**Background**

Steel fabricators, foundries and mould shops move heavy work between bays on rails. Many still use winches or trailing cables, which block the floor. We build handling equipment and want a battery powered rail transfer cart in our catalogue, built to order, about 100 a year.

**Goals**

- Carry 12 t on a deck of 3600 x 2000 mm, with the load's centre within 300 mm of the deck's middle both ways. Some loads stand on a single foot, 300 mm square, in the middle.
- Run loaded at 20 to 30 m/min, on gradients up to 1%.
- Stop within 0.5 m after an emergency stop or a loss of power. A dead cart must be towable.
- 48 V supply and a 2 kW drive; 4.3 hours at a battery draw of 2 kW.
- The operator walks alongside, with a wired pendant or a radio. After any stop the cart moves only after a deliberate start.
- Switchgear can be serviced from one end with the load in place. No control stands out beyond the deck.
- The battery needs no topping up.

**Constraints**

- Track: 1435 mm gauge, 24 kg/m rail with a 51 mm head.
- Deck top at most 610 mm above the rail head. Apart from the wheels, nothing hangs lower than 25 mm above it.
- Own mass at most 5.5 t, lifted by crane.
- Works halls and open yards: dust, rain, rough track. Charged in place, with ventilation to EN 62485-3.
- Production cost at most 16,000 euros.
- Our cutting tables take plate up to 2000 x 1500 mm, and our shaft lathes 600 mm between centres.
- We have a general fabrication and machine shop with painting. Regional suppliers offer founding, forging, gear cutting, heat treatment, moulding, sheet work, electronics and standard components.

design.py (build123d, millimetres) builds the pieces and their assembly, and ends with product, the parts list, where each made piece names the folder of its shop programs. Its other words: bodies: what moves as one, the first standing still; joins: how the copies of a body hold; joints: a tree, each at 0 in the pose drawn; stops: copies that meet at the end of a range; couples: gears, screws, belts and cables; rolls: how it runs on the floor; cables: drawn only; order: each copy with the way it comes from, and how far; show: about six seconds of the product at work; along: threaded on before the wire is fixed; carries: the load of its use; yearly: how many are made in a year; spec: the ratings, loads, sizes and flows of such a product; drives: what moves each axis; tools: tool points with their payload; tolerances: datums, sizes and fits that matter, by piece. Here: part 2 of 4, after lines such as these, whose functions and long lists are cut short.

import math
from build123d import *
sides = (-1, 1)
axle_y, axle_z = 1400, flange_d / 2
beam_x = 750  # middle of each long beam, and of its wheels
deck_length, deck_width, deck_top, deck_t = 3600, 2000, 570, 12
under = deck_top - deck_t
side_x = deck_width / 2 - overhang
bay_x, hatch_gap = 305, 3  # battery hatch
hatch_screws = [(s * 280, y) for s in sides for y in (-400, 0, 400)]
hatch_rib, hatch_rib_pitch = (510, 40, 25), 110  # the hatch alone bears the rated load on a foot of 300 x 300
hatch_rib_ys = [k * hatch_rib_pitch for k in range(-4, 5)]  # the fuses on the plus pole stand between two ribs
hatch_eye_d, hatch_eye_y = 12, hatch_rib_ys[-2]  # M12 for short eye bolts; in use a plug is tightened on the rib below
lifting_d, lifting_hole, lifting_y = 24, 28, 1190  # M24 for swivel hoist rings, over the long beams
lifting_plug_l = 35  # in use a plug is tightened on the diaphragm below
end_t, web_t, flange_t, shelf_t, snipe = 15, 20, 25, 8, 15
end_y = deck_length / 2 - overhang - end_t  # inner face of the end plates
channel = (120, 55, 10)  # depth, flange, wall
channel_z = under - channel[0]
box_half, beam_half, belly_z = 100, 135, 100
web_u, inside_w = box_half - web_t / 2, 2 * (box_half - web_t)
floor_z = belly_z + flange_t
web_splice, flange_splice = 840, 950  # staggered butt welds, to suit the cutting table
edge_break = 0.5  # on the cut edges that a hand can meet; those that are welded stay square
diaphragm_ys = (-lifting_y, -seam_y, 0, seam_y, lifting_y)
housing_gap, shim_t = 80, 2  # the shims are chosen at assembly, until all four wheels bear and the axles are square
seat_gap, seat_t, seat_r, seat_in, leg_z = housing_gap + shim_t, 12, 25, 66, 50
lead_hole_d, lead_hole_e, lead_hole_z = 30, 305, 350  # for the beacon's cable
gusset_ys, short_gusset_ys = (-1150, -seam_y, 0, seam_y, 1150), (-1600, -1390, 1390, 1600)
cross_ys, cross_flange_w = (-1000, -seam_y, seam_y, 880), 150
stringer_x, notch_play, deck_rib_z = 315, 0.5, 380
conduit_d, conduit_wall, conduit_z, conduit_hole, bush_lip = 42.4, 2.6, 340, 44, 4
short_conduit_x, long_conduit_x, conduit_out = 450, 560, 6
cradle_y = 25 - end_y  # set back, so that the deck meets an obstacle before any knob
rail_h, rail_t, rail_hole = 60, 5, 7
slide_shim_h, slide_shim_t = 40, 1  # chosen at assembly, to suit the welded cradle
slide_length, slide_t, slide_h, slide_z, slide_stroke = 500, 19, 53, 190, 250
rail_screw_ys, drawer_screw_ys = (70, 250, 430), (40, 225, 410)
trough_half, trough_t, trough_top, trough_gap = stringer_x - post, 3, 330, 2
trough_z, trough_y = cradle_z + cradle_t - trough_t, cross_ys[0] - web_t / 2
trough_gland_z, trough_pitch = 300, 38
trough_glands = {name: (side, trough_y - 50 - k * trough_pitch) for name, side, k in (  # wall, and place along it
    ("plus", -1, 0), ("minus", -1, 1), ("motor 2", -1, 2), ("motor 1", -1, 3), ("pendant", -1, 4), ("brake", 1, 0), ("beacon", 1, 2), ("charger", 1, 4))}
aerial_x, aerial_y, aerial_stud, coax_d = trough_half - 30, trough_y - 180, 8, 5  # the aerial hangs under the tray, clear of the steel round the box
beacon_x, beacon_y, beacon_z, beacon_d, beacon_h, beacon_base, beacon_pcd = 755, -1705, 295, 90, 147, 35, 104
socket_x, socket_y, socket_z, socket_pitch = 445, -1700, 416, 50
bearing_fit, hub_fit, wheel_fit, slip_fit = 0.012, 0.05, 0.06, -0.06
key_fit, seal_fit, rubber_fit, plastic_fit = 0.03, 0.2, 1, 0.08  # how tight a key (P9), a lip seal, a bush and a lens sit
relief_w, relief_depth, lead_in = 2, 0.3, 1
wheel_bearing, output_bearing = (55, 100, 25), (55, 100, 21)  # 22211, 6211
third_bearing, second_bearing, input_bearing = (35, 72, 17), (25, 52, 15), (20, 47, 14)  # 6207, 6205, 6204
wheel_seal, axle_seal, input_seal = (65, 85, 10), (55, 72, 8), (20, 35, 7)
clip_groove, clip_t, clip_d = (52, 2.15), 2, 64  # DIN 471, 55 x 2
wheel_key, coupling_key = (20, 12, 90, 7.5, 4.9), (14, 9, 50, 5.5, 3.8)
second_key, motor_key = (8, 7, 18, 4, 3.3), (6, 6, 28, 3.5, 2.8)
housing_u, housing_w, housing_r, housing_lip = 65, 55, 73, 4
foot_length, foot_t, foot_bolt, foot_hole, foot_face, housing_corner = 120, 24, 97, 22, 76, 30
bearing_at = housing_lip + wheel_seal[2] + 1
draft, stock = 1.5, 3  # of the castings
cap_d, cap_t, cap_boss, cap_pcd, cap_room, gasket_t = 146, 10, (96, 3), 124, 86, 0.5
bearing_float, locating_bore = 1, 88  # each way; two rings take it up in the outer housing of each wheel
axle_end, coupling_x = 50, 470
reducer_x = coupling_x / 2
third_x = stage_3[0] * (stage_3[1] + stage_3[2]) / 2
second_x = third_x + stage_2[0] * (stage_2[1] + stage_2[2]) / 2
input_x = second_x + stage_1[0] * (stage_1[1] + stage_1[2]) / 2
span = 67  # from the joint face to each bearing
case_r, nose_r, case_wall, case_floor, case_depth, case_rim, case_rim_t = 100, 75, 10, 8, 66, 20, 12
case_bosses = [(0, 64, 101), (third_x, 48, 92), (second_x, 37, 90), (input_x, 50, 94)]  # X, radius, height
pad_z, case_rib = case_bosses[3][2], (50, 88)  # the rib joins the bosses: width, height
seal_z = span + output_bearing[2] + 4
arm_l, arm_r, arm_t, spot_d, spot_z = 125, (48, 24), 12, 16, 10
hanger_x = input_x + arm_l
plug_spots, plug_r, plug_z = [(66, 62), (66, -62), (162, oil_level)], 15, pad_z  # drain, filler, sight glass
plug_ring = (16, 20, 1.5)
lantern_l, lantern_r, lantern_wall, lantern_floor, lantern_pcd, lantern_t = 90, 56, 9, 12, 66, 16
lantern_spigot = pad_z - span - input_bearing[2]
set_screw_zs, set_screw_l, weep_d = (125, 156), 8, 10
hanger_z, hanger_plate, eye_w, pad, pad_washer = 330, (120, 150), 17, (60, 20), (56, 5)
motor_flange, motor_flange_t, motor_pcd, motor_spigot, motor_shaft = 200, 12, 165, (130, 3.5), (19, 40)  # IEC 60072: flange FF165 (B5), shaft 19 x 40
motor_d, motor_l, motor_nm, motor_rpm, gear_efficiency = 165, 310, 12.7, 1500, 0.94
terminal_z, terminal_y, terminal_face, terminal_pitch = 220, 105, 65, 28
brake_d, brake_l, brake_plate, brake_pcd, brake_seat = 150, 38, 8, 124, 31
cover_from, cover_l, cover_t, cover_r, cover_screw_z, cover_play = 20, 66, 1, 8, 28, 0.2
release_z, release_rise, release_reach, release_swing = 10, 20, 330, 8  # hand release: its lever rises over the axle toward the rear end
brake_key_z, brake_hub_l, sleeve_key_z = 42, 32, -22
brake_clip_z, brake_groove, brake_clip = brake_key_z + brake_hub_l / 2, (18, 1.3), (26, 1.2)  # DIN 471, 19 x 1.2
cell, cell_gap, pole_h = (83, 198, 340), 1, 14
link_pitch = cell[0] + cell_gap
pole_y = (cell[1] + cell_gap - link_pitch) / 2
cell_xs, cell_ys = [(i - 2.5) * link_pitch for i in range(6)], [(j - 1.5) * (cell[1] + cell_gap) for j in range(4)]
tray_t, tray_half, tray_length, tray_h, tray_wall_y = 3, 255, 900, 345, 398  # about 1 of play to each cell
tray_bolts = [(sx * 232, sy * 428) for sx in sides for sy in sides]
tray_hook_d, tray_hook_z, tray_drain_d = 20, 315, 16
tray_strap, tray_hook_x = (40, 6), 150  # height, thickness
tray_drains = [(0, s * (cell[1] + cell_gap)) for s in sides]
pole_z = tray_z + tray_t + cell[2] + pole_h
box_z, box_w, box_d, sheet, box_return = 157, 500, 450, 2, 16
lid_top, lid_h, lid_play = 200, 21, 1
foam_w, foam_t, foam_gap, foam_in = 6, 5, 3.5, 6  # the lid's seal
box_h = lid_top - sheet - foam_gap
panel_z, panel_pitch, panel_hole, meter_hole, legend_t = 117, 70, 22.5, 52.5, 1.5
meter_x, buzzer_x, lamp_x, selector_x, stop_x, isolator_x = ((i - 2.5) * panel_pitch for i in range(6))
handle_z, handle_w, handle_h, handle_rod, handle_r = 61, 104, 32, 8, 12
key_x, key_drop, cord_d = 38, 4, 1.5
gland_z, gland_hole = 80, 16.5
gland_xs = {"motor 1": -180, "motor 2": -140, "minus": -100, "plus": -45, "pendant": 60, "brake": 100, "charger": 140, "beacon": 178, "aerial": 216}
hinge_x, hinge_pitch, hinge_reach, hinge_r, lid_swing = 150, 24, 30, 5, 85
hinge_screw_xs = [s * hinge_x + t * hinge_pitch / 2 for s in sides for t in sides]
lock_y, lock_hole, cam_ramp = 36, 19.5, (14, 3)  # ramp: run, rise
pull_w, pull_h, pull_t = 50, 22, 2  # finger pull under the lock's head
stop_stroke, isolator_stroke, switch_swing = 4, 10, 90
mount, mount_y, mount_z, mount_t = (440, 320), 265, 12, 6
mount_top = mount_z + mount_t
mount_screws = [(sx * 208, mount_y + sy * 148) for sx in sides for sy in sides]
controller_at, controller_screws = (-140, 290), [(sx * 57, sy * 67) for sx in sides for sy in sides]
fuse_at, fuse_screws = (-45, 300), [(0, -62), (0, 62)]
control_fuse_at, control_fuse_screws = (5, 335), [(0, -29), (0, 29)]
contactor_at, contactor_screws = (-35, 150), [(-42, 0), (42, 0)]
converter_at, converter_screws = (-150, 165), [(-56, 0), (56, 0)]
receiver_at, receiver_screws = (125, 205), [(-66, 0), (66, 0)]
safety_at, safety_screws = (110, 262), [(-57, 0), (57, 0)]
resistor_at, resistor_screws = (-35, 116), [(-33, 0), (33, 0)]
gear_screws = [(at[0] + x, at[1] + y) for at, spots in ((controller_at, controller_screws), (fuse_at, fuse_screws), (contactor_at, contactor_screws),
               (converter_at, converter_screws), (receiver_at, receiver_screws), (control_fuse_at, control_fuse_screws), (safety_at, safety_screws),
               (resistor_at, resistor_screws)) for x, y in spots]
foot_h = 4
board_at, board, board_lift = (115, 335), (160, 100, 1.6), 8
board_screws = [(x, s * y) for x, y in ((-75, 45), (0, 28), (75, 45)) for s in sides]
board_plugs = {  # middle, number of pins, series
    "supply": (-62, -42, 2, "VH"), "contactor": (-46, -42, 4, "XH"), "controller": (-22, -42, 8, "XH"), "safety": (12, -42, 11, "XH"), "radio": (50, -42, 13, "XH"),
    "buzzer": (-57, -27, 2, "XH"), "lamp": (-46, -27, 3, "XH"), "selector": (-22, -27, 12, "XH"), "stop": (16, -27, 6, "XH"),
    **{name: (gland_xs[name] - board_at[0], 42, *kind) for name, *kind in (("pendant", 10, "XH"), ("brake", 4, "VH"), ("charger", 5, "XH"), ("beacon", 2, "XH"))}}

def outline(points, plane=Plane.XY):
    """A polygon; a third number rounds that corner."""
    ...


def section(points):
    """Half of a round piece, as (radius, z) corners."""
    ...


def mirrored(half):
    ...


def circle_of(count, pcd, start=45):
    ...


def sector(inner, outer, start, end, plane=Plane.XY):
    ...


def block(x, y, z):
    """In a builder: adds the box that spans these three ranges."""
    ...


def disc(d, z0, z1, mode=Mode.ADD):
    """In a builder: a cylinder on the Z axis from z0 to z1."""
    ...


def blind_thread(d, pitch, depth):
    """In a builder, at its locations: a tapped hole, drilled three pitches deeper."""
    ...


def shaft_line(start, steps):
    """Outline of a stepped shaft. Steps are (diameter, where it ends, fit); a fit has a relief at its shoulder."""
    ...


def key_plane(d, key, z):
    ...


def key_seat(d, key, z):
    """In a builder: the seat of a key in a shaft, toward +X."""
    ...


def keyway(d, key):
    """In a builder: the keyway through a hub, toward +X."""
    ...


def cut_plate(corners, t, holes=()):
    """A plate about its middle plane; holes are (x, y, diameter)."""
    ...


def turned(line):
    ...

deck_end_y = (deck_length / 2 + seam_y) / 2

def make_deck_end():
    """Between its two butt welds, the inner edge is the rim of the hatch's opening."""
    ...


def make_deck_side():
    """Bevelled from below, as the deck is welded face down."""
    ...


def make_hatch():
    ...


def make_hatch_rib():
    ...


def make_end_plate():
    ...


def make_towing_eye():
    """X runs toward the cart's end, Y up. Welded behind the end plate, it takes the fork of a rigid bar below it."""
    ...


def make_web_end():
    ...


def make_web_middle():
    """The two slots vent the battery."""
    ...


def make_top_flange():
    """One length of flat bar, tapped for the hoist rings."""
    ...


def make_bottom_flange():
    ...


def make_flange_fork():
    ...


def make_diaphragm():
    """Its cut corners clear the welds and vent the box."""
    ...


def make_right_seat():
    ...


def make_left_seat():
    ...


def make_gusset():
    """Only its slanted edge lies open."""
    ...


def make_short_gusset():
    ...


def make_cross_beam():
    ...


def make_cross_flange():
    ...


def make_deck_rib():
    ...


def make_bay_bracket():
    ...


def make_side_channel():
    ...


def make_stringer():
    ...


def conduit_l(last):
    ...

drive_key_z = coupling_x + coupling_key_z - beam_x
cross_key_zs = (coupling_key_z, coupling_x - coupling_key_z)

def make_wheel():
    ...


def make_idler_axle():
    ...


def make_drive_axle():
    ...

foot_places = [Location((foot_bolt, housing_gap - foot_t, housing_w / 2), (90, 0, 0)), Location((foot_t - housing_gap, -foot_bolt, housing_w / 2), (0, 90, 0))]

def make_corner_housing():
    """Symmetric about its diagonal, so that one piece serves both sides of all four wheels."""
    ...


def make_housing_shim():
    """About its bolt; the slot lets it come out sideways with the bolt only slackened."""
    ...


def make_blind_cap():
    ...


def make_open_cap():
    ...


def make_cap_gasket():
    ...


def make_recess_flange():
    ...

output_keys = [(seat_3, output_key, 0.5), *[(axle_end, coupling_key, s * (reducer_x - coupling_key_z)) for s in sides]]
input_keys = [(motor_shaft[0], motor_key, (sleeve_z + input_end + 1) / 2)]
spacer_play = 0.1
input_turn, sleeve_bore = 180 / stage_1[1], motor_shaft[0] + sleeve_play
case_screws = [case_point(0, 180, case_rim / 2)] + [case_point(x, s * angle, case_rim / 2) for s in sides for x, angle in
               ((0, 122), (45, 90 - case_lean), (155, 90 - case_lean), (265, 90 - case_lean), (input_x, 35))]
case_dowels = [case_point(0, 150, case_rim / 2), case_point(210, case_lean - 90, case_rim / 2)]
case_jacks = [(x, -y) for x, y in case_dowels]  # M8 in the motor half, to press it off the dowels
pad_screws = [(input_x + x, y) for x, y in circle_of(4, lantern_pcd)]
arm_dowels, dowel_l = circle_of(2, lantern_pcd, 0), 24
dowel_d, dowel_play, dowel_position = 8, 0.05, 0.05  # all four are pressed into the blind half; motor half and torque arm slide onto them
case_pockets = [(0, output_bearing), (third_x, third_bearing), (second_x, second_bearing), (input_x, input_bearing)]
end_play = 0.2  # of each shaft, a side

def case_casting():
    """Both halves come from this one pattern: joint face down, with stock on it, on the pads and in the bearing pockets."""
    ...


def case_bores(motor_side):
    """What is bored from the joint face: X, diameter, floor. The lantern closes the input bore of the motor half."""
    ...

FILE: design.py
def case_half(motor_side):
    with BuildPart() as half:
        add(case_casting())
        split(bisect_by=Plane.XY)
        for x, d, floor in case_bores(motor_side):
            with Locations((x, 0)):
                disc(d, case_depth, floor, Mode.SUBTRACT)
        for x, (_, outside, _) in case_pockets:
            with Locations((x, 0, case_depth + lead_in / 2)):
                Cone(outside / 2 + lead_in, outside / 2, lead_in, mode=Mode.SUBTRACT)
        with Locations((0, 0, case_bosses[0][2])):  # the axle's seal goes in from outside
            CounterSinkHole(axle_seal[1] / 2, axle_seal[1] / 2 + lead_in, case_bosses[0][2] - seal_z, 90)
        with Locations((input_x, 0)):
            disc(2 * case_bosses[3][1] + 4, pad_z, pad_z + stock, Mode.SUBTRACT)
        with Locations(*[(x, y, pad_z) for x, y in pad_screws]):
            blind_thread(8, 1.25, 16)
        with Locations(*[(x, y if motor_side else -y) for x, y in case_dowels]):
            Hole((dowel_d + dowel_play * motor_side) / 2, 2 * case_rim_t)
        with Locations(*case_screws):
            Hole(4.5 if motor_side else 4, 2 * case_rim_t)
        if motor_side:
            with Locations(*case_screws):
                disc(spot_d, spot_z, case_rim_t, Mode.SUBTRACT)
            with Locations(*case_jacks):
                Hole(4, 2 * case_rim_t)
        else:
            with Locations(*[(input_x + x, y, pad_z) for x, y in arm_dowels]):
                Hole(dowel_d / 2, dowel_l / 2 + 0.5)
                Hole(3.9, dowel_l / 2 + 3)
            with Locations(*plug_spots):
                disc(2 * plug_r + 2, plug_z, plug_z + stock, Mode.SUBTRACT)
                disc(16, case_depth, plug_z, Mode.SUBTRACT)
    return half.part


def make_motor_half():
    return case_half(True)


def make_blind_half():
    return case_half(False)


def make_torque_arm():
    """Screwed to the blind half's pad, where two dowels take the torque; the hanger holds its far end."""
    (a, b), lean = arm_r, math.asin((arm_r[0] - arm_r[1]) / arm_l)
    flank = [(x + r * math.sin(lean), r * math.cos(lean)) for x, r in ((0, a), (arm_l, b))]
    with BuildPart() as arm:
        with BuildSketch():
            with BuildLine():
                for s in sides:
                    Line([(x, s * y) for x, y in flank])
                for (x, y), tip in zip(flank, (-a, arm_l + b)):
                    ThreePointArc((x, y), (tip, 0), (x, -y))
            make_face()
        extrude(amount=arm_t)
        with Locations(*circle_of(4, lantern_pcd)):
            Hole(4.5)
        with Locations(*arm_dowels):
            Hole((dowel_d + dowel_play) / 2)
        with Locations((arm_l, 0)):
            Hole(8.25)
    return arm.part


lantern_inside = lantern_r - lantern_wall - 4
lantern_core = [(lantern_r - lantern_wall + 1, lantern_l + stock), (lantern_inside, lantern_floor + 14), (lantern_inside - stock, lantern_floor + stock, 3),
                (0, lantern_floor + stock)]


def lantern_casting():
    """A bell with a flange; stock on both ends, on its floor and round spigot and flange."""
    top, back = lantern_l + stock, lantern_l - lantern_t
    spigot, rim = input_bearing[1] / 2 + stock, motor_flange / 2 + stock
    with BuildPart() as casting:
        revolve(section([(0, -lantern_spigot - stock), (spigot, -lantern_spigot - stock), (spigot + 1, -stock, 3), (lantern_r - 4, -stock),
                         (lantern_r, back, 6), (rim - 0.5, back), (rim, top), (0, top)]), Axis.Z)
        revolve(section([(0, top), *lantern_core]), Axis.Z, mode=Mode.SUBTRACT)
    return casting.part


register_z = lantern_l - motor_spigot[1] - 0.5
lantern_bore = [(motor_spigot[0] / 2 + 0.5, lantern_l), (motor_spigot[0] / 2, lantern_l - 0.5), (motor_spigot[0] / 2, register_z), (lantern_inside, register_z),
                (lantern_inside, lantern_floor), (input_seal[1] / 2 + 0.5, lantern_floor), (input_seal[1] / 2, lantern_floor - 0.5),
                (input_seal[1] / 2, lantern_floor - input_seal[2] - 1), (12.5, lantern_floor - input_seal[2] - 1)]
lantern_nose = [(12.5, 2 - lantern_spigot), (20, 2 - lantern_spigot), (20, end_play - lantern_spigot),
                ((input_bearing[1] + slip_fit) / 2 - 0.5, end_play - lantern_spigot), ((input_bearing[1] + slip_fit) / 2, end_play + 0.5 - lantern_spigot),
                ((input_bearing[1] + slip_fit) / 2, 0)]


lantern_rim = [(motor_flange / 2, lantern_l - lead_in), (motor_flange / 2 - lead_in, lantern_l)]
weep_places = [Location((0, -lantern_r, z - pad_z), (90, 0, 0)) for z in set_screw_zs]


def make_lantern():
    """The two holes underneath reach the set screws, and let leaking oil out short of the motor."""
    with BuildPart() as lantern:
        add(lantern_casting())
        revolve(section([*lantern_rim, *lantern_bore, *lantern_nose, (motor_flange / 2, 0)]), Axis.Z, mode=Mode.INTERSECT)
        with Locations(*circle_of(4, lantern_pcd)):
            Hole(4.5, lantern_floor + 1)
        with Locations(*[(x, y, lantern_l) for x, y in circle_of(4, motor_pcd)]):
            Hole(5, lantern_t)
        with Locations(*weep_places):
            Hole(weep_d / 2, 2 * lantern_wall)
    return lantern.part


def cover_line():
    """Inside of the brake cover, from its closed end."""
    return [(0, 0), (brake_d / 2 + cover_play, 0, cover_r), (brake_d / 2 + cover_play, cover_l)]


cover_screw_places = [Rot(0, 0, a) * Location((brake_d / 2 + cover_play + cover_t, 0, cover_from + cover_l - cover_screw_z), (0, 90, 0)) for a in (30, 150, 270)]


def make_brake_cover():
    r = brake_d / 2 + cover_play
    with BuildPart() as cover:
        revolve(section([*cover_line(), (r + cover_t, cover_l), (r + cover_t, -cover_t, cover_r + cover_t), (0, -cover_t)]), Axis.Z)
        with Locations(*cover_screw_places):
            Hole(2.25, 3)
    return cover.part


# ---- Battery case

def make_battery_tray():
    inner = tray_half - tray_t
    profile = mirrored([(tray_half, 0, 2 * tray_t), (tray_half, tray_h), (inner, tray_h), (inner, tray_t, tray_t)])
    with BuildPart() as tray:
        extrude(outline(profile, Plane.XZ), tray_length / 2, both=True)
        with Locations(*tray_bolts):
            Hole(5.5, 2 * tray_t)
        with Locations(*tray_drains):
            Hole(tray_drain_d / 2, 2 * tray_t)
    return tray.part


def make_tray_wall():
    x = tray_half - tray_t
    return cut_plate(mirrored([(x - tray_t, tray_t), (x, 2 * tray_t), (x, tray_h)]), tray_t)


def make_tray_strap():
    """Across each end of the tray, for the crane's hooks; the stringers leave them no room at its sides."""
    x, (height, t) = tray_half - tray_t, tray_strap
    return cut_plate(mirrored([(x, -height / 2), (x, height / 2)]), t, [(s * tray_hook_x, 0, tray_hook_d) for s in sides])


# ---- Control box

front_holes = [(meter_x, panel_z, meter_hole), *[(x, panel_z, panel_hole) for x in (buzzer_x, lamp_x, selector_x, stop_x, isolator_x)],
               *[(s * handle_w / 2, handle_z, 5.5) for s in sides]]
hinge_z, hinge_y = lid_top + hinge_r, box_d + hinge_r
back_holes = [*[(x, gland_z, gland_hole) for x in gland_xs.values()], *[(x, hinge_z - hinge_reach, 5.4) for x in hinge_screw_xs]]
floor_holes = [(x, y, 7.1) for x, y in mount_screws]
lid_holes = [(0, lock_y, lock_hole), *[(x, hinge_y - hinge_reach, 5.4) for x in hinge_screw_xs]]
lid_half, lid_front = box_w / 2 + lid_play + sheet, -lid_play - sheet


def make_box_body():
    """Front, floor and back in one strip, with a return on top of each wall for the seal."""
    half = [(0, 0, 2 * sheet), (0, box_h, 2 * sheet), (box_return, box_h), (box_return, box_h - sheet), (sheet, box_h - sheet, sheet), (sheet, sheet, sheet)]
    with BuildPart() as body:
        extrude(outline(half + [(box_d - p[0], *p[1:]) for p in reversed(half)], Plane.YZ), box_w / 2, both=True)
        for y, holes in ((0, front_holes), (box_d, back_holes)):
            for x, z, d in holes:
                with Locations(Location((x, y, z), (90, 0, 0))):
                    Hole(d / 2, 2 * sheet)
        for x, y, d in floor_holes:
            with Locations((x, y)):
                Hole(d / 2, 2 * sheet)
    return body.part


side_half, side_tab, side_top = box_d / 2 - sheet, box_d / 2 - box_return - 0.5, box_h - 2.5 * sheet
side_corners = [(side_half - sheet, sheet), (side_half, 2 * sheet), (side_half, side_top), (side_tab, side_top)]
side_holes = [(y - box_d / 2, slide_z - box_z, 5.5) for y in drawer_screw_ys]


def make_box_side():
    """Its outer face lies on z = 0; X runs along the box, Y up."""
    tab = [(side_top, 0), (box_h, 0, 2 * sheet), (box_h, box_return), (box_h - sheet, box_return), (box_h - sheet, sheet, sheet), (side_top, sheet)]
    with BuildPart() as side:
        extrude(outline(mirrored(side_corners[:3])), sheet)
        extrude(outline(tab, Plane.YZ), side_tab, both=True)
        for x, y, d in side_holes:
            with Locations((x, y)):
                Hole(d / 2)
    return side.part


def make_box_lid():
    """A skirt on the front and both sides; the back is open for the hinges."""
    low, inner, start = lid_top - lid_h, lid_top - sheet, lid_front + 2 * sheet + 1
    skirt = mirrored([(lid_half, lid_top, 2 * sheet), (lid_half, low), (lid_half - sheet, low), (lid_half - sheet, inner, sheet)])
    front = [(start, lid_top), (lid_front, lid_top, 2 * sheet), (lid_front, low), (lid_front + sheet, low), (lid_front + sheet, inner, sheet), (start, inner)]
    with BuildPart() as lid:
        extrude(outline(skirt, Plane.XZ.offset(-start)), start - box_d)
        extrude(outline(front, Plane.YZ), lid_half - 2 * sheet - 1, both=True)
        chamfer(lid.edges().group_by(Axis.Z)[0], edge_break)
        for x, y, d in lid_holes:
            with Locations((x, y, lid_top)):
                Hole(d / 2, 2 * sheet)
    return lid.part


mount_threads = [*[(x, y, 4) for x, y in gear_screws], *[(board_at[0] + x, board_at[1] + y, 3) for x, y in board_screws]]


def make_mounting_plate():
    corners = mirrored([(mount[0] / 2, mount_y - mount[1] / 2, 5), (mount[0] / 2, mount_y + mount[1] / 2, 5)])
    return cut_plate(corners, mount_t, [*[(x, y, 5.5) for x, y in mount_screws], *mount_threads])


def make_handle():
    with BuildPart() as handle:
        with BuildLine(Plane.XZ):
            FilletPolyline((-handle_w / 2, 0), (-handle_w / 2, handle_h), (handle_w / 2, handle_h), (handle_w / 2, 0), radius=handle_r)
        with BuildSketch():
            with Locations((-handle_w / 2, 0)):
                Circle(handle_rod / 2)
        sweep()
        with Locations(*[(s * handle_w / 2, 0) for s in sides]):
            blind_thread(5, 0.8, 10)
    return handle.part


def make_relay_board():
    with BuildPart() as laminate:
        with BuildSketch():
            Rectangle(*board[:2])
            with Locations(*board_screws):
                Circle(1.6, mode=Mode.SUBTRACT)
        extrude(amount=board[2])
    return laminate.part


# ---- Standard parts

hex_sizes = {8: (13, 5.3, 6.8), 10: (16, 6.4, 8.4), 12: (18, 7.5, 10.8), 16: (24, 10, 14.8), 20: (30, 12.5, 18)}  # flats, head, nut
round_heads = {"socket": {6: (10, 6), 8: (13, 8), 10: (16, 10)}, "button": {4: (7.6, 2.2), 5: (9.5, 2.75)}, "pan": {3: (5.6, 2.4)}}
key_flats = {3: 2, 4: 2.5, 5: 3, 6: 5, 8: 6, 10: 8}


def hexagon(flats, z0, z1, mode=Mode.ADD):
    """In a builder: a hexagon on the Z axis."""
    with BuildSketch(Plane.XY.offset(z0)) as plan:
        RegularPolygon(flats / 2, 6, major_radius=False)
    extrude(plan.sketch, z1 - z0, mode=mode)


def hex_bolt(d, length):
    flats, head, _ = hex_sizes[d]
    with BuildPart() as bolt:
        hexagon(flats, 0, head)
        revolve(section([(0, 0), (flats, 0), (flats, head - 0.29 * flats), (flats / 2, head), (0, head)]), Axis.Z, mode=Mode.INTERSECT)
        disc(d, -length, 0)
    return bolt.part


def thin_nut(flats, d, height):
    with BuildPart() as nut:
        hexagon(flats, 0, height)
        Hole(d / 2)
    return nut.part


def hex_nut(d, locking=False):
    flats, _, height = hex_sizes[d]
    with BuildPart() as nut:
        hexagon(flats, 0, height)
        if locking:
            disc(0.9 * flats, height, height + 0.3 * d)
        Hole(d / 2)
    return nut.part


def round_screw(kind, d, length):
    across, head = round_heads[kind][d]
    top = [(across / 2, head, head / 10)] if kind == "socket" else [(across / 2, head / 4), (across / 2.6, 0.7 * head), (across / 4, head)]
    with BuildPart() as screw:
        revolve(section([(0, -length), (d / 2, -length), (d / 2, 0), (across / 2, 0), *top, (0, head)]), Axis.Z)
        hexagon(key_flats[d], 0.45 * head, head, Mode.SUBTRACT)
    return screw.part


def make_hatch_screw():
    with BuildPart() as screw:
        revolve(section([(0, -20), (4, -20), (4, -4.96), (8.96, 0), (0, 0)]), Axis.Z)
        hexagon(5, -3.5, 0, Mode.SUBTRACT)
    return screw.part


def ring(bore, outside, width):
    with BuildPart() as piece:
        disc(outside, 0, width)
        Hole(bore / 2)
    return piece.part


def race(size):
    return (size[0] + 0.32 * (size[1] - size[0])) / 2


def raceway(size, play):
    """The groove of an inner ring, by which the rolling parts hold the two rings together."""
    r, depth, width = race(size) + play, 0.04 * (size[1] - size[0]), size[2]
    return [(r, 0.2 * width + play), (r - depth, 0.2 * width + play), (r - depth, 0.8 * width - play), (r, 0.8 * width - play)]


def inner_ring(size):
    a, b, width = size[0] / 2, race(size), size[2]
    return turned([(a + lead_in, 0), (b, 0), *raceway(size, 0), (b, width), (a + lead_in, width), (a, width - lead_in), (a, lead_in)])


def outer_ring(size):
    """With the room of the rolling parts, set back from both faces."""
    a, b, c, width = race(size) + 0.1, (size[0] + 0.72 * (size[1] - size[0])) / 2, size[1] / 2, size[2]
    return turned([(a, 0.3), (b, 0.3), (b, 0), (c - lead_in, 0), (c, lead_in), (c, width - lead_in), (c - lead_in, width), (b, width), (b, width - 0.3),
                   (a, width - 0.3), *raceway(size, 0.1)[::-1]])


def support_washer(size):
    return ring(size[0] + spacer_play, *size[1:])


def lip_seal(size):
    """Its back lies on z = 0."""
    bore, outside, width = size[0] / 2, (size[1] + seal_fit) / 2, size[2]
    return turned([(bore + 1, 0), (outside, 0), (outside, width), (outside - 2, width), (outside - 2, 2), (bore + 3, 2), (bore + 3, width - 1),
                   (bore + 1, width - 1), (bore, width - 2), (bore, width - 3)])


def parallel_key(key):
    with BuildPart() as bar:
        with BuildSketch():
            SlotOverall(key[2], key[0])
        extrude(amount=key[1])
    return bar.part


def shaft_clip(groove, outside, t):
    with BuildPart() as clip:
        extrude(sector(groove / 2, outside / 2 - 1.5, 8, 352), t)
        for start in (8, 336):
            extrude(sector(groove / 2, outside / 2 + 1, start, start + 16), t)
        with PolarLocations(outside / 2 - 2, 2, -16, 64):
            Hole(0.6 * t)
    return clip.part


def make_circlip():
    return shaft_clip(clip_groove[0], clip_d, clip_t)


def make_brake_clip():
    return shaft_clip(brake_groove[0], *brake_clip)


def set_screw(d, length, flats):
    r = d / 2
    with BuildPart() as screw:
        revolve(section([(0, -length), (r - d / 6, -length), (r, d / 6 - length), (r, 0), (0, 0)]), Axis.Z)
        hexagon(flats, -0.55 * d, 0, Mode.SUBTRACT)
    return screw.part


def make_grease_nipple():
    with BuildPart() as nipple:
        revolve(section([(0, -6), (3, -6), (3, 0), (2.2, 4), (2.2, 6), (3.25, 7.5), (3.25, 9), (2, 10.5), (0, 10.5)]), Axis.Z)
        hexagon(7, 0, 3.5)
    return nipple.part


def make_drain_plug():
    with BuildPart() as plug:
        disc(16, -12, 0)
        disc(21, 0, 3)
        hexagon(8, -4.5, 3, Mode.SUBTRACT)
    return plug.part


def make_breather():
    with BuildPart() as plug:
        disc(16, -12, 0)
        hexagon(22, 0, 7)
        disc(12, 7, 11)
        disc(20, 11, 19)
    return plug.part


def make_sight_glass():
    with BuildPart() as plug:
        disc(16, -10, 0)
        hexagon(22, 0, 7)
        disc(12, 5, 7, Mode.SUBTRACT)
    return plug.part


eye_bolt_l = 240


def make_eye_bolt():
    with BuildPart() as bolt:
        disc(16, 10, eye_bolt_l)
        Cylinder(16, eye_w, rotation=(0, 90, 0))
        Cylinder(8.1, eye_w, rotation=(0, 90, 0), mode=Mode.SUBTRACT)
    return bolt.part


def make_clinch_nut():
    return turned([(2, -0.9), (2.7, -0.9), (2.7, 0), (3.95, 0), (3.95, 2), (2, 2)])


def make_board_spacer():
    with BuildPart() as spacer:
        hexagon(5.5, 0, board_lift)
        disc(3, -mount_t, 0)
        disc(3, 2, board_lift, Mode.SUBTRACT)
    return spacer.part


def make_gland():
    with BuildPart() as gland:
        revolve(section([(0, -8), (8, -8), (8, 0), (7.6, 3.5), (7.6, 5.5), (10.6, 5.5), (10.6, 19), (7.6, 25), (0, 25)]), Axis.Z)
        hexagon(19, 0, 3.5)
        Hole(5)
    return gland.part


def grommet(bore):
    a, b = lead_hole_d / 2, web_t / 2
    return turned([(bore / 2, -b - 2), (a + 1.5, -b - 2), (a + 1.5, -b), (a, -b), (a, b), (a + 1.5, b), (a + 1.5, b + 2), (bore / 2, b + 2)])


# ---- Motor, from its flange face, and brake

armature_d, armature_z, journal_d = 100, (45, 205), 25
brake_screws, brake_studs = circle_of(3, brake_pcd, 60), circle_of(3, brake_pcd, 0)
motor_glands = [terminal_z + k * terminal_pitch for k in (-1, 0, 1)]
brake_tab = (brake_d / 2 + 16, 10)
release_place = Location((0, 0, release_z), (0, 0, 180 - release_rise)) * Rot(90, 0, 0)  # X along the lever, Z through its two pivots
yoke_r, yoke_t, yoke_eye, yoke_pin = 80, 8, (20, 77, 90), 10  # eye: diameter, from, to


def make_motor():
    r, neck = motor_d / 2, 66
    with BuildPart() as motor:
        with BuildSketch():
            Circle(motor_flange / 2)
            with Locations(*circle_of(4, motor_pcd)):
                Circle(6, mode=Mode.SUBTRACT)
        extrude(amount=motor_flange_t)
        spigot = (motor_spigot[0] + slip_fit) / 2
        revolve(section([(0, -motor_spigot[1]), (spigot, -motor_spigot[1]), (spigot, 0), (neck, 0), (neck, 56), (r, 62), (r, 215), (r + 2, 215), (r + 2, 275),
                         (r, 275), (r, motor_l - 10), (r - 6, motor_l), (0, motor_l)]), Axis.Z)
        block((-45, 45), (r - 20, terminal_y + 22), (terminal_z - 50, terminal_z + 50))
        block((-48, 48), (terminal_y + 22, terminal_y + 28), (terminal_z - 53, terminal_z + 53))
        with Locations(*[Location((45, terminal_y, z), (0, 90, 0)) for z in motor_glands]):
            disc(20, 0, terminal_face - 45)
        disc(journal_d + 0.1, -motor_spigot[1], motor_l, Mode.SUBTRACT)
        disc(armature_d + 1, armature_z[0] - 0.2, 270.2, Mode.SUBTRACT)
        with Locations(*[(x, y, motor_l) for x, y in brake_screws]):
            Hole(3, 18)
    return motor.part


def make_armature():
    with BuildPart() as rotor:
        groove = motor_l + brake_clip_z
        disc(motor_shaft[0], -motor_shaft[1], groove)
        disc(brake_groove[0], groove, groove + brake_groove[1])
        disc(motor_shaft[0], groove + brake_groove[1], groove + 4)
        disc(journal_d, 0, groove - brake_hub_l)
        disc(armature_d, *armature_z)
        disc(70, armature_z[1], 270)  # commutator
        key_seat(motor_shaft[0], motor_key, sleeve_key_z)
        key_seat(motor_shaft[0], motor_key, motor_l + brake_key_z)
    return rotor.part


def make_brake_coil():
    with BuildPart() as coil:
        disc(brake_d, 0, brake_l)
        Hole(21)
        block((brake_d / 2 - 5, brake_tab[0]), (-15, 15), (brake_tab[1] - 7, brake_tab[1] + 7))
        with Locations(*brake_studs):
            disc(8, brake_l, brake_l + 3 * brake_plate + 14)
        with Locations(*[(x, y, brake_l) for x, y in brake_screws]):
            CounterBoreHole(3.3, 5.5, brake_l - brake_seat)
        with Locations(*[cover_place * p for p in cover_screw_places]):
            Hole(2, 10)
        with Locations(release_place):
            for z in ((-yoke_eye[2], 1 - brake_d / 2), (brake_d / 2 - 1, yoke_eye[2])):
                disc(yoke_pin, *z)
        extrude(sector(4, 8, release_swing, release_swing + peg_angle, Plane(release_place).offset(brake_d / 2 - 1)), 6.9)
    return coil.part


def make_brake_lever():
    """The brake's own hand release, for towing. It locks past centre, and its switch then keeps the drive off."""
    eye, z0, z1 = yoke_eye
    with BuildPart() as lever:
        extrude(sector(yoke_r, yoke_r + yoke_t, -90, 90, Plane.XZ), 5, both=True)
        for z in ((-z1, -z0), (z0, z1)):
            disc(eye, *z)
        with Locations(Rot(0, 90, 0)):
            disc(12, yoke_r + yoke_t / 2, release_reach - 30)
            disc(22, release_reach - 90, release_reach)
        Hole(yoke_pin / 2 + 0.05)
        extrude(sector(4, 8.2, 0, release_swing + peg_angle, Plane.XY.offset(z0)), 4, mode=Mode.SUBTRACT)
    return lever.part


def brake_ring(bore):
    with BuildPart() as plate:
        disc(brake_d - 4, 0, brake_plate)
        Hole(bore / 2)
        with Locations(*brake_studs):
            Hole(4.1)
        with Locations(*brake_screws):
            Hole(6)
    return plate.part


def make_brake_armature():
    return brake_ring(50)


def make_brake_plate():
    return brake_ring(70)


def make_brake_disc():
    with BuildPart() as lining:
        disc(108, brake_l + brake_plate + 0.125, brake_l + 2 * brake_plate - 0.125)
        disc(36, brake_clip_z - brake_hub_l, brake_clip_z)
        Hole(motor_shaft[0] / 2)
        keyway(motor_shaft[0], motor_key)
    return lining.part


cover_place = Location((0, 0, cover_from + cover_l), (180, 0, 0))


# ---- Battery

def make_cell():
    with BuildPart() as jar:
        Box(*cell, align=(Align.CENTER, Align.CENTER, Align.MIN))
        fillet(jar.edges().filter_by(Axis.Z) + jar.edges().group_by(Axis.Z)[0], 3)
        disc(32, cell[2], cell[2] + 16)  # relief valve
        with Locations(*[(0, s * pole_y) for s in sides]):
            disc(22, cell[2], cell[2] + pole_h)
            disc(10, cell[2] + pole_h - 18, cell[2] + pole_h, Mode.SUBTRACT)
    return jar.part


link_h = 16


def make_cell_link():
    with BuildPart() as link:
        with Locations(*[(s * link_pitch / 2, 0) for s in sides]):
            disc(28, 0, link_h)
            disc(10, -14, 0)
        with Locations((0, 0, link_h / 2)):
            Cylinder(6, link_pitch, rotation=(0, 90, 0))
    return link.part


def make_pole_terminal():
    with BuildPart() as lug:
        disc(28, 0, link_h)
        disc(10, -14, 0)
        block((-12, 12), (-30, 0), (2, link_h - 2))
    return lug.part


def make_fused_terminal():
    """Both leads of the plus pole leave through a fuse of their own."""
    with BuildPart() as terminal:
        add(make_pole_terminal())
        block((-22, 22), (-30, -12), (2, link_h - 2))
        with Locations(*[(s * 11.5, -21, link_h - 2) for s in sides]):
            Box(21, 18, 24, align=(Align.CENTER, Align.CENTER, Align.MIN))
    return terminal.part


# ---- Slides, hinges and lock of the control box

slide_peg = (slide_length - 40, slide_length - 20)
slide_slot = (slide_peg[0] - slide_stroke, slide_peg[1])


def slide_profile(half):
    """Half of a member's section, as (across, up), made whole."""
    return outline(half + [(x, -z) for x, z in reversed(half)], Plane.XZ)


def make_outer_slide():
    h = slide_h / 2
    with BuildPart() as member:
        extrude(slide_profile([(slide_t, h), (4, h), (4, 19), (6, 19), (6, 22.5), (13, 22.5)]), -slide_length)
        with BuildPart(mode=Mode.SUBTRACT):
            block((12, slide_t), slide_slot, (8.8, 15.2))
        with Locations(*[Location((slide_t, y, 0), (0, 90, 0)) for y in rail_screw_ys]):
            Hole(2.5, 6)
    return member.part


def make_middle_slide():
    with BuildPart() as member:
        extrude(slide_profile([(12.8, 22.3), (6.2, 22.3), (6.2, 10.2), (7.5, 10.2), (7.5, 14.2), (10.2, 14.2)]), -slide_length)
        block((12, 18.5), slide_peg, (9, 15))
        with BuildPart(mode=Mode.SUBTRACT):
            block((9.5, 13), slide_slot, (-3.2, 3.2))
    return member.part


def make_inner_slide():
    with BuildPart() as member:
        extrude(slide_profile([(10, 14), (7.7, 14), (7.7, 10), (0, 10)]), -slide_length)
        block((9.5, 12.5), slide_peg, (-3, 3))
        with Locations(*[Location((0, y, 0), (0, -90, 0)) for y in drawer_screw_ys]):
            Hole(2.5, 9)
    return member.part


def make_slide_lever():
    with BuildPart() as lever:
        block((6, slide_t + 4), (-14, -1), (-10, 20))
        fillet(lever.edges().filter_by(Axis.Y), 5)
        block((6, 10), (-2, 0), (-8, 8))
    return lever.part


leaf_w, leaf_l, leaf_t, knuckle = 40, hinge_reach + 8, 3, 8


def make_box_leaf():
    """About the hinge's axis: X to the back, Y up. A lug stops the lid."""
    with BuildPart() as leaf:
        block((-hinge_r, leaf_t - hinge_r), (-leaf_l, -9), (-leaf_w / 2, leaf_w / 2))
        disc(4, -knuckle - 1, knuckle + 1)
        for z in ((-leaf_w / 2, -knuckle - 0.1), (knuckle + 0.1, leaf_w / 2)):
            block((-hinge_r, leaf_t - hinge_r), (-9, -1), z)
            disc(2 * hinge_r, *z)
            with Locations(Rot(0, 0, -lid_swing)):
                block((-9, 0), (leaf_t - hinge_r, 3), z)
        with Locations(Rot(0, 0, -lid_swing)):
            block((-9, -hinge_r - 0.3), (leaf_t - hinge_r, 3), (-knuckle - 1, knuckle + 1))
        with Locations(*[Location((0, -hinge_reach, s * hinge_pitch / 2), (0, 90, 0)) for s in sides]):
            Hole(2.25)
    return leaf.part


def make_lid_leaf():
    with BuildPart() as leaf:
        block((-leaf_l, -7), (-hinge_r, leaf_t - hinge_r), (-leaf_w / 2, leaf_w / 2))
        block((-7, -1), (-hinge_r, leaf_t - hinge_r), (-knuckle, knuckle))
        disc(2 * hinge_r, -knuckle, knuckle)
        Hole(2.025)
        with Locations(*[Location((-hinge_reach, 0, s * hinge_pitch / 2), (90, 0, 0)) for s in sides]):
            Hole(2.25)
    return leaf.part


def make_lid_seal():
    """Foam strip, squeezed by 30%."""
    with BuildPart() as seal:
        with BuildSketch():
            Rectangle(box_w - 2 * foam_in, box_d - 2 * foam_in)
            Rectangle(box_w - 2 * (foam_in + foam_w), box_d - 2 * (foam_in + foam_w), mode=Mode.SUBTRACT)
        extrude(amount=-foam_t)
    return seal.part


lock_l, peg_angle = 14, 40


def make_lock_body():
    with BuildPart() as body:
        revolve(section([(6.05, -lock_l), (9.5, -lock_l), (9.5, 0), (12, 0), (12, 2), (10, 4), (7.1, 4), (7.1, 2), (6.05, 2)]), Axis.Z)
        extrude(sector(6, 8.2, 0, peg_angle + switch_swing, Plane.XY.offset(-lock_l)), 3, mode=Mode.SUBTRACT)
    return body.part


def make_lock_plug():
    with BuildPart() as plug:
        disc(12, -lock_l - 0.1, 2.05)
        disc(14, 2.05, 4)
        extrude(sector(5, 8, 0, peg_angle, Plane.XY.offset(-lock_l)), 2.9)
        block((-3.5, 3.5), (-3.5, 3.5), (-lock_l - 2.9, -lock_l))
        disc(4, -lock_l - 3, -7, Mode.SUBTRACT)
        with Locations((0, 0, 4)):
            Box(1.8, 8, 12, mode=Mode.SUBTRACT)
    return plug.part


def make_lock_cam():
    """A quarter turn brings its nose under the return of the front wall; the ramp leads, and draws the lid down on its seal."""
    low, top = -lock_l - 3.1, box_h - sheet - lid_top - pull_t
    with BuildPart() as cam:
        block((-8, 8), (6 - lock_y, 8), (low, low + 3))
        nose = [(-8, low), (cam_ramp[0], low), (cam_ramp[0], top - cam_ramp[1]), (0, top), (-8, top)]
        extrude(outline(nose, Plane.XZ.offset(lock_y - 6)), 7, dir=(0, 1, 0))
        Box(7.1, 7.1, 40, mode=Mode.SUBTRACT)
    return cam.part


def make_lock_pull():
    """Clamped under the lock's head; two or three fingers go under its lip."""
    foot, tip, t = 16, -lock_y, pull_t
    profile = [(foot, 0), (foot, t), (t - foot, t, t), (t - foot, pull_h, 2 * t), (tip, pull_h), (tip, pull_h - t), (-foot, pull_h - t, t), (-foot, 0, 2 * t)]
    with BuildPart() as pull:
        extrude(outline(profile, Plane.YZ), pull_w / 2, both=True)
        Hole(lock_hole / 2)
    return pull.part


def make_key():
    """Hangs from the hole in its bow."""
    with BuildPart() as key:
        with BuildSketch():
            with Locations((0, -6)):
                Circle(10)
            Polygon((-4, -14), (-4, -36), (0, -40), (4, -36), (2.5, -33), (4, -30), (2.5, -27), (4, -24), (4, -14), align=None)
            Circle(2, mode=Mode.SUBTRACT)
        extrude(amount=0.9, both=True)
    return key.part


def make_key_cord():
    """A loop round the handle, which lies on the Z axis, and through the key."""
    r = (handle_rod + cord_d) / 2
    drop = handle_z - key_drop - 5.9
    with BuildPart() as cord:
        with BuildLine():
            Line((r, 0), (r, -drop))
            CenterArc((0, -drop), r, 0, -180)
            Line((-r, -drop), (-r, 0))
            CenterArc((0, 0), r, 180, -180)
        with BuildSketch(Plane.XZ):
            with Locations((r, 0)):
                Circle(cord_d / 2)
        sweep()
    return cord.part


# ---- Panel devices, from the panel's face toward the viewer

device_l, meter_l, isolator_l, tag_l, tag_pitch = 50, 45, 72, 6, 10


def rear_tags(depth, places=sides):
    """In a builder: the terminals behind a device."""
    with Locations(*[(s * tag_pitch / 2, 0) for s in places]):
        disc(3, -depth - tag_l, -depth)


def device_body(bezel):
    """In a builder: the body of a 22 mm panel device."""
    revolve(section([(0, -device_l), (10.5, -device_l), (10.5, -16), (11, -16), (11, legend_t), (14.5, legend_t), (14.5, bezel - 1), (13.5, bezel), (0, bezel)]), Axis.Z)
    rear_tags(device_l)


def make_legend_plate():
    with BuildPart() as plate:
        with BuildSketch():
            Circle(15)
            Rectangle(30, 30, align=(Align.CENTER, Align.MIN))
            Circle(panel_hole / 2, mode=Mode.SUBTRACT)
        extrude(amount=legend_t)
    return plate.part


def make_signal_body():
    with BuildPart() as body:
        device_body(7)
        disc(18 - plastic_fit, 2, 7, Mode.SUBTRACT)
    return body.part


lens_line = [(0, 2), (9, 2), (9, 7), (12, 7), (12, 16, 3), (0, 16)]


def make_lamp_lens():
    return turned(lens_line)


def make_buzzer_cap():
    with BuildPart() as grille:
        revolve(section(lens_line), Axis.Z)
        with Locations((0, 0, 16)), PolarLocations(5, 6):
            Hole(1, 4)
    return grille.part

def make_selector_body():
    with BuildPart() as body:
        device_body(10)
        rear_tags(device_l, (0,))
        disc(12.1, -4, 10, Mode.SUBTRACT)
        extrude(sector(6, 9, 0, peg_angle + switch_swing), -4, mode=Mode.SUBTRACT)
    return body.part


def make_selector_knob():
    with BuildPart() as knob:
        disc(12, -3.9, 10.1)
        extrude(sector(5, 8.8, 0, peg_angle, Plane.XY.offset(-0.1)), -3.8)
        disc(23, 10.1, 14)
        with BuildSketch(Plane.XY.offset(14)):
            SlotOverall(22, 7, rotation=45)
        extrude(amount=12, taper=3)
    return knob.part


def make_stop_body():
    with BuildPart() as body:
        device_body(12)
        disc(14.1, 4, 12, Mode.SUBTRACT)
        disc(17, -8, 4, Mode.SUBTRACT)
    return body.part


def make_stop_button():
    head = 12 + stop_stroke
    return turned([(0, 0), (8.3, 0), (8.3, 4), (7, 4), (7, head), (14, head), (20, head + 5), (20, head + 14, 4), (0, head + 14)])


def make_isolator_body():
    with BuildPart() as body:
        block((-28, 28), (-28, 28), (-isolator_l, -sheet))
        fillet(body.edges().filter_by(Axis.Z), 5)
        disc(22, -sheet, 8)
        with Locations(*[(s * 15, 0) for s in sides]):
            disc(8, -isolator_l - 16, -isolator_l)
        disc(10.1, -sheet, 8, Mode.SUBTRACT)
        disc(16, -sheet - 4 - isolator_stroke, -sheet, Mode.SUBTRACT)
    return body.part


def make_isolator_rod():
    return turned([(0, -sheet - 4), (7.8, -sheet - 4), (7.8, -sheet), (5, -sheet), (5, 22), (4, 22), (4, 34), (0, 34)])


def make_isolator_knob():
    return turned([(4, 22), (12, 22), (14, 28), (28, 32), (28, 46, 6), (0, 46), (0, 36), (4, 36)])


def make_meter():
    with BuildPart() as meter:
        revolve(section([(0, -meter_l), (26, -meter_l), (26, 0), (28.5, 0), (28.5, 3), (26.5, 5), (23, 5), (22, 3.5), (0, 3.5)]), Axis.Z)
        with BuildSketch(Plane.XY.offset(3.5)):
            RectangleRounded(30, 22, 3)
        extrude(amount=1)  # display
        rear_tags(meter_l)
    return meter.part


# ---- Switchgear on the mounting plate

controller_studs = {"motor 1": (-40, 50), "motor 2": (0, 50), "minus": (40, 50), "plus": (40, -50)}
controller_h, controller_socket = 70, (-20, -50, 60)
fuse_stud, fuse_h, contactor_stud, contactor_h = 40, 44, 18, 90
control_tag, control_fuse_h = 15, 30
converter_tags, converter_tag = (-33, -11, 11, 33), (40, 20)
receiver_h, receiver_lead, receiver_aerial = 50, 20, 45
mirror_tag, safety_h, resistor_tag, resistor_h = (0, 28, 66), 85, 18, 26


def foot(size, screws):
    """In a builder: the base by which a unit is screwed down."""
    Box(*size, foot_h, align=(Align.CENTER, Align.CENTER, Align.MIN))
    with Locations(*screws):
        Hole(2.25)


def make_controller():
    with BuildPart() as unit:
        foot((130, 150), controller_screws)
        block((-50, 50), (-70, 70), (foot_h, 48))
        chamfer(unit.edges().group_by(Axis.Z)[-1], 0.8)
        with Locations(*controller_studs.values()):
            disc(18, 48, 56)
            disc(8, 56, controller_h)
        x, y, z = controller_socket
        block((x - 12, x + 12), (y - 7, y + 7), (48, z))
    return unit.part


def make_fuse():
    with BuildPart() as unit:
        foot((40, 140), fuse_screws)
        block((-18, 18), (-54, 54), (foot_h, 26))
        block((-10, 10), (-fuse_stud - 9, fuse_stud + 9), (26, 28))
        block((-12, 12), (-17, 17), (26, 35))
        with Locations(*[(0, s * fuse_stud) for s in sides]):
            disc(8, 28, fuse_h)
    return unit.part


def make_control_fuse():
    with BuildPart() as unit:
        foot((22, 70), control_fuse_screws)
        block((-9, 9), (-20, 20), (foot_h, 20))
        block((-2.5, 2.5), (-9.5, 9.5), (20, 32))
        with Locations(*[(0, s * control_tag) for s in sides]):
            disc(4, 20, control_fuse_h)
    return unit.part


def make_contactor():
    with BuildPart() as unit:
        foot((98, 40), contactor_screws)
        block((-26, 26), (-20, 20), (foot_h, 42))
        block((-32, 32), (-22, 22), (42, 72))
        with Locations(*[(s * contactor_stud, 0) for s in sides]):
            disc(8, 72, contactor_h)
            block((-3, 3), (20, 30), (20, 21))
        block((-10, 10), (22, mirror_tag[1] + 5), (46, mirror_tag[2]))  # mirror contact
    return unit.part


def make_converter():
    with BuildPart() as unit:
        foot((126, 70), converter_screws)
        block((-48, 48), (-35, 35), (foot_h, 26))
        with GridLocations(11.5, 0, 9, 1):
            block((-1.5, 1.5), (-35, 35), (26, 36))
        block((-42, 42), (35, 45), (foot_h, converter_tag[1]))
    return unit.part


def make_receiver():
    with BuildPart() as unit:
        foot((146, 70), receiver_screws)
        block((-58, 58), (-35, 35), (foot_h, receiver_h - 8))
        chamfer(unit.edges().group_by(Axis.Z)[-1], 3)
        with Locations((receiver_lead, 20), (receiver_aerial, 20)):
            disc(12, receiver_h - 8, receiver_h)
    return unit.part


def make_safety_relay():
    with BuildPart() as unit:
        foot((124, 30), safety_screws)
        block((-50, 50), (-11.25, 11.25), (foot_h, safety_h - 20))
        block((-28, 28), (-11.25, 11.25), (safety_h - 20, safety_h))
    return unit.part


def make_resistor():
    with BuildPart() as unit:
        foot((76, 20), resistor_screws)
        block((-25, 25), (-8, 8), (foot_h, resistor_h - 6))
        chamfer(unit.edges().group_by(Axis.Z)[-1].filter_by(Axis.X), 3)
        with Locations(*[(s * resistor_tag, 0) for s in sides]):
            disc(3, resistor_h - 6, resistor_h)
    return unit.part


def make_aerial():
    return turned([(0, -aerial_stud), (8, -aerial_stud), (8, 0), (11, 0), (11, 6), (6, 12), (5, 60, 4), (0, 60)])


# ---- Beacon and sockets

def make_beacon_base():
    with BuildPart() as base:
        revolve(section([(0, 0), (58, 0), (58, foot_h), (beacon_d / 2 + 1, foot_h), (beacon_d / 2 + 1, beacon_base), (0, beacon_base)]), Axis.Z)
        disc(beacon_d - 6 + plastic_fit, beacon_base, beacon_base + 8)
        with Locations(*circle_of(3, beacon_pcd, -90)):
            Hole(2.25)
    return base.part


def make_beacon_lens():
    r = beacon_d / 2
    with BuildPart() as lens:
        revolve(section([(r - 3, beacon_base), (r, beacon_base), (r - 1, beacon_h, 10), (0, beacon_h), (0, beacon_h - 3), (r - 4, beacon_h - 3, 7),
                         (r - 3, beacon_base + 10)]), Axis.Z)
        with PolarLocations(r - 1, 24):
            disc(3, beacon_base, beacon_h - 14)
    return lens.part


socket_front, socket_back, socket_h, mouth_l = 55, 65, 46, 30
pendant_mouth, pendant_pins, pilot_x = (60, 28), board_plugs["pendant"][2], 28


def socket_mouth(mouth, pins, play=0):
    """The keyed room round the pins, on the socket's front."""
    with BuildSketch(Plane.XZ.offset(socket_front)) as room:
        with Locations((0, socket_h / 2)):
            RectangleRounded(mouth[0] - 2 * play, mouth[1] - 2 * play, 8 - play)
        with Locations((0, (socket_h + mouth[1]) / 2)):
            Rectangle(8 + 2 * play, 8 + 2 * play, mode=Mode.SUBTRACT)
        with Locations((0, socket_h / 2)), GridLocations(0.9 * mouth[0] / pins, 0, pins, 1):
            Circle(10 / pins, mode=Mode.SUBTRACT)
    return room.sketch


def socket(mouth, pins):
    """A housing that is screwed down from below, its keyed mouth toward -Y."""
    with BuildPart() as housing:
        block((-41, 41), (-socket_front, socket_back), (0, socket_h))
        fillet(housing.edges().filter_by(Axis.Y), 6)
        extrude(socket_mouth(mouth, pins), -mouth_l, mode=Mode.SUBTRACT)
        with Locations(*[(s * socket_pitch / 2, 0) for s in sides]):
            Hole(3, 14)
    return housing.part


def make_charging_socket():
    with BuildPart() as housing:
        add(socket((70, 34), 2))
        with Locations(Location((0, mouth_l - socket_front, socket_h / 2), (90, 0, 0))):
            disc(6, 0, mouth_l - 8)  # plunger of the pilot switch, which the plug opens before its power pins meet
    return housing.part


def make_pendant_socket():
    return socket(pendant_mouth, pendant_pins)


def make_bridging_plug():
    """Closes both stop channels in place of the pendant."""
    with BuildPart() as plug:
        extrude(socket_mouth(pendant_mouth, pendant_pins, 0.1), -mouth_l)
        with BuildSketch(Plane.XZ.offset(socket_front)):
            with Locations((0, socket_h / 2)):
                RectangleRounded(pendant_mouth[0] + 6, pendant_mouth[1] + 6, 11)
        extrude(amount=25)
        fillet(plug.faces().sort_by(Axis.Y)[0].edges(), 3)
    return plug.part


# ---- Places

up = (0, 0, 1)


def place(origin, x, z):
    return Plane(origin, x, z).location


def across(y, way=1):
    """An upright plate across the cart; way -1 turns it to the left side."""
    return place((0, y, 0), (way, 0, 0), (0, -way, 0))


def along(x, y, z, way=1):
    """An upright plate along the cart, its X toward that end."""
    return place((x, y, z), (0, way, 0), (way, 0, 0))


def flipped(way):
    return Rot(90 - 90 * way, 0, 0)


def channel_place(x, y, way):
    return place((x, y, channel_z + channel[0] / 2), up, (0, -way, 0))


corners = [(sx, sy) for sx in sides for sy in sides]  # left front, left rear, right front, right rear
bays = [(sx, side, sy) for sx in sides for side in sides for sy in sides]  # beam, web of that beam, end
wheel_places = [place((sx * beam_x, sy * axle_y, axle_z), up, (sx, 0, 0)) for sx, sy in corners]
housing_places = [place((sx * beam_x + side * housing_u, sy * axle_y, axle_z), (0, sy, 0) if side == sy else (0, 0, -1), (side, 0, 0)) for sx, side, sy in bays]
cap_places = [p * Pos(0, 0, housing_w + gasket_t) for p in housing_places]
open_bays = [k for k, (sx, side, sy) in enumerate(bays) if sy > 0 and side != sx]
locating_places = [p * Pos(0, 0, z) for p, (sx, side, _) in zip(housing_places, bays) if side == sx
                   for z in (bearing_at - bearing_float, bearing_at + wheel_bearing[2])]
nut_places = [p * f * Location((0, 0, -foot_t - shim_t - seat_t), (180, 0, 0)) for p in housing_places for f in foot_places]
shim_places = [p * f for p in housing_places for f in (place((foot_bolt, housing_gap + shim_t / 2, housing_w / 2), (1, 0, 0), (0, -1, 0)),
                                                       place((-housing_gap - shim_t / 2, -foot_bolt, housing_w / 2), (0, -1, 0), (-1, 0, 0)))]

reducer = place((reducer_x, axle_y, axle_z), (0, -1, 0), (-1, 0, 0))
third, second = reducer * Pos(third_x, 0), reducer * Pos(second_x, 0)
first = reducer * Pos(input_x, 0) * Rot(0, 0, input_turn)
motor_z = pad_z + lantern_l
motor = reducer * Pos(input_x, 0, motor_z)
brake = motor * Pos(0, 0, motor_l)
cross_shaft = place((0, axle_y, axle_z), up, (-1, 0, 0))
coupling_places = [place((-coupling_x, axle_y, axle_z), up, (-1, 0, 0)), place((coupling_x, axle_y, axle_z), up, (1, 0, 0)), cross_shaft]
recess_places = [cross_shaft * Pos(0, 0, coupling_x) * flipped(-1), reducer * Pos(0, 0, -reducer_x), reducer * Pos(0, 0, reducer_x) * flipped(-1)]
coupling_key_places = [*[wheel_places[k] * key_plane(axle_end, coupling_key, drive_key_z).location for k in (1, 3)],
                       *[cross_shaft * key_plane(axle_end, coupling_key, z).location for z in cross_key_zs],
                       *[reducer * key_plane(*seat).location for seat in output_keys[1:]]]
motor_key_places = [first * key_plane(*input_keys[0]).location,
                    *[first * key_plane(motor_shaft[0], motor_key, motor_z + z).location for z in (sleeve_key_z, motor_l + brake_key_z)]]
hanger = Pos(reducer_x + pad_z - eye_w / 2, axle_y - hanger_x, 0)
torque_arm = reducer * flipped(-1) * Pos(input_x, 0, pad_z)
plug_places = [reducer * flipped(-1) * Pos(x, y, plug_z + plug_ring[2]) for x, y in plug_spots]


def bearing_places(x):
    """In the blind half, then in the motor half."""
    return [reducer * flipped(s) * Pos(x, 0, span) for s in sides]


conduit_xs = [(s * x, last) for x, last in ((short_conduit_x, 1), (long_conduit_x, 3)) for s in sides]
conduit_y = cross_ys[0] - web_t / 2 - conduit_out
conduit_mouths = [place((x, conduit_y, conduit_z), up, (0, -1, 0)) for x, _ in conduit_xs]
conduit_ends = [place((x, conduit_y + conduit_l(last), conduit_z), up, (0, 1, 0)) for x, last in conduit_xs]
link_places = [Location((x, (a + b) / 2, pole_z), (0, 0, 90)) for x in cell_xs for a, b in zip(cell_ys, cell_ys[1:])]
link_places += [Pos((a + b) / 2, (-1) ** k * (cell_ys[-1] + pole_y), pole_z) for k, (a, b) in enumerate(zip(cell_xs, cell_xs[1:]))]
terminal_spots = [(s * cell_xs[-1], cell_ys[0] - pole_y, pole_z) for s in sides]  # plus, minus

trough_places = [Location((side * trough_half, y, trough_gland_z), (0, 90 * side, 0)) for side, y in trough_glands.values()]
aerial = Pos(aerial_x, aerial_y, trough_z) * flipped(-1)

box = Pos(0, cradle_y, box_z)
slide_places = [Location((s * box_w / 2, cradle_y, slide_z), (0, 90 - 90 * s, 0)) for s in sides]
rail_screw_places = [p * Location((slide_t + slide_shim_t + rail_t, y, 0), (0, 90, 0)) for p in slide_places for y in rail_screw_ys]
hinge_places = [box * along(s * hinge_x, hinge_y, hinge_z) for s in sides]
lock = box * Pos(0, lock_y, lid_top + pull_t)
beacon = Location((beacon_x, beacon_y, beacon_z), (180, 0, 0))


def panel(x, z=panel_z, out=0):
    return box * place((x, -out, z), (1, 0, 0), (0, -1, 0))


def back(x, z=gland_z, out=0):
    return box * place((x, box_d + out, z), (1, 0, 0), (0, 1, 0))


def mounted(at, lift=0):
    return box * Pos(*at, mount_top + lift)


device_xs = (buzzer_x, lamp_x, selector_x, stop_x)
board_spots = [(board_at[0] + x, board_at[1] + y) for x, y in board_screws]
inward = Location((0, 0, -sheet), (180, 0, 0))

if __name__ == "__main__":
    deck_end, deck_side, end_plate, web_end, web_middle = make_deck_end(), make_deck_side(), make_end_plate(), make_web_end(), make_web_middle()
    top_flange, bottom_flange, flange_fork, diaphragm = make_top_flange(), make_bottom_flange(), make_flange_fork(), make_diaphragm()
    right_seat, left_seat, gusset, short_gusset = make_right_seat(), make_left_seat(), make_gusset(), make_short_gusset()
    cross_beam, cross_flange, deck_rib, bay_bracket = make_cross_beam(), make_cross_flange(), make_deck_rib(), make_bay_bracket()
    wheel, idler_axle, drive_axle, housing = make_wheel(), make_idler_axle(), make_drive_axle(), make_corner_housing()
    blind_cap, open_cap, cap_gasket, circlip, nipple = make_blind_cap(), make_open_cap(), make_cap_gasket(), make_circlip(), make_grease_nipple()
    recess_flange, cell_jar, cell_link, gland = make_recess_flange(), make_cell(), make_cell_link(), make_gland()
    housing_bolt, housing_nut, cap_screw, coupling_bolt, coupling_nut = hex_bolt(20, 70), hex_nut(20, True), hex_bolt(8, 25), hex_bolt(12, 50), hex_nut(12, True)
    case_screw, small_screw, slide_screw = round_screw("socket", 8, 25), round_screw("button", 4, 8), round_screw("button", 5, 10)
    unit_screw, long_screw, housing_shim = round_screw("button", 4, 10), round_screw("button", 5, 12), make_housing_shim()
    dowel = turned(shaft_line(0, [(dowel_d, dowel_l, None)]))
    assembly = Compound(children=[
        *[Location((0, s * deck_end_y, under + deck_t / 2), (0, 0, 90 - 90 * s)) * deck_end for s in sides],  # Deck end
        *[Pos(s * (deck_width / 2 + bay_x) / 2, 0, under + deck_t / 2) * deck_side for s in sides],  # Deck side
        Pos(0, 0, under + deck_t / 2) * make_hatch(),  # Hatch-1
        *[across(y) * Pos(0, under - hatch_rib[1] / 2) * make_hatch_rib() for y in hatch_rib_ys],  # Hatch rib
        *[Pos(x, y, deck_top) * make_hatch_screw() for x, y in hatch_screws],  # Hatch screw
        *[Pos(0, s * hatch_eye_y, deck_top) * set_screw(hatch_eye_d, deck_t, 6) for s in sides],  # Hatch plug
        *[Pos(sx * beam_x, sy * lifting_y, under - flange_t + lifting_plug_l) * set_screw(lifting_d, lifting_plug_l, 12) for sx, sy in corners],  # Lifting plug
        *[across(s * (end_y + end_t / 2)) * end_plate for s in sides],  # End plate
        *[along(-beam_x, s * end_y, 0, s) * make_towing_eye() for s in sides],  # Towing eye
        *[along(sx * beam_x + side * web_u, sy * axle_y, 0, sy) * web_end for sx, side, sy in bays],  # Web end
        *[along(sx * beam_x + side * web_u, 0, (under + floor_z) / 2) * web_middle for sx, side in corners],  # Web middle
        *[Pos(s * beam_x, 0, under - flange_t / 2) * top_flange for s in sides],  # Top flange
        *[Pos(s * beam_x, 0, belly_z + flange_t / 2) * bottom_flange for s in sides],  # Bottom flange
        *[Location((sx * beam_x, sy * flange_splice, belly_z + flange_t / 2), (0, 0, 90 - 90 * sy)) * flange_fork for sx, sy in corners],  # Flange fork
        *[Pos(s * beam_x, 0) * across(y) * diaphragm for s in sides for y in diaphragm_ys],  # Diaphragm
        *[along(sx * beam_x, sy * axle_y, axle_z, sy) * right_seat for sx, sy in corners],  # Right seat
        *[along(sx * beam_x, sy * axle_y, axle_z, sy) * left_seat for sx, sy in corners],  # Left seat
        *[across(y, s) * gusset for s in sides for y in gusset_ys],  # Gusset
        *[across(y, s) * short_gusset for s in sides for y in short_gusset_ys],  # Short gusset
        *[across(y) * cross_beam for y in cross_ys],  # Cross beam
        *[Pos(0, y, belly_z + flange_t / 2) * cross_flange for y in cross_ys],  # Cross flange
        *[across(s * axle_y) * deck_rib for s in sides],  # Deck rib
        *[across(0, s) * bay_bracket for s in sides],  # Bay bracket
        *[channel_place(s * side_x, 0, s) * make_side_channel() for s in sides],  # Side channel
        *[channel_place(s * stringer_x, 0, s) * make_stringer() for s in sides],  # Stringer
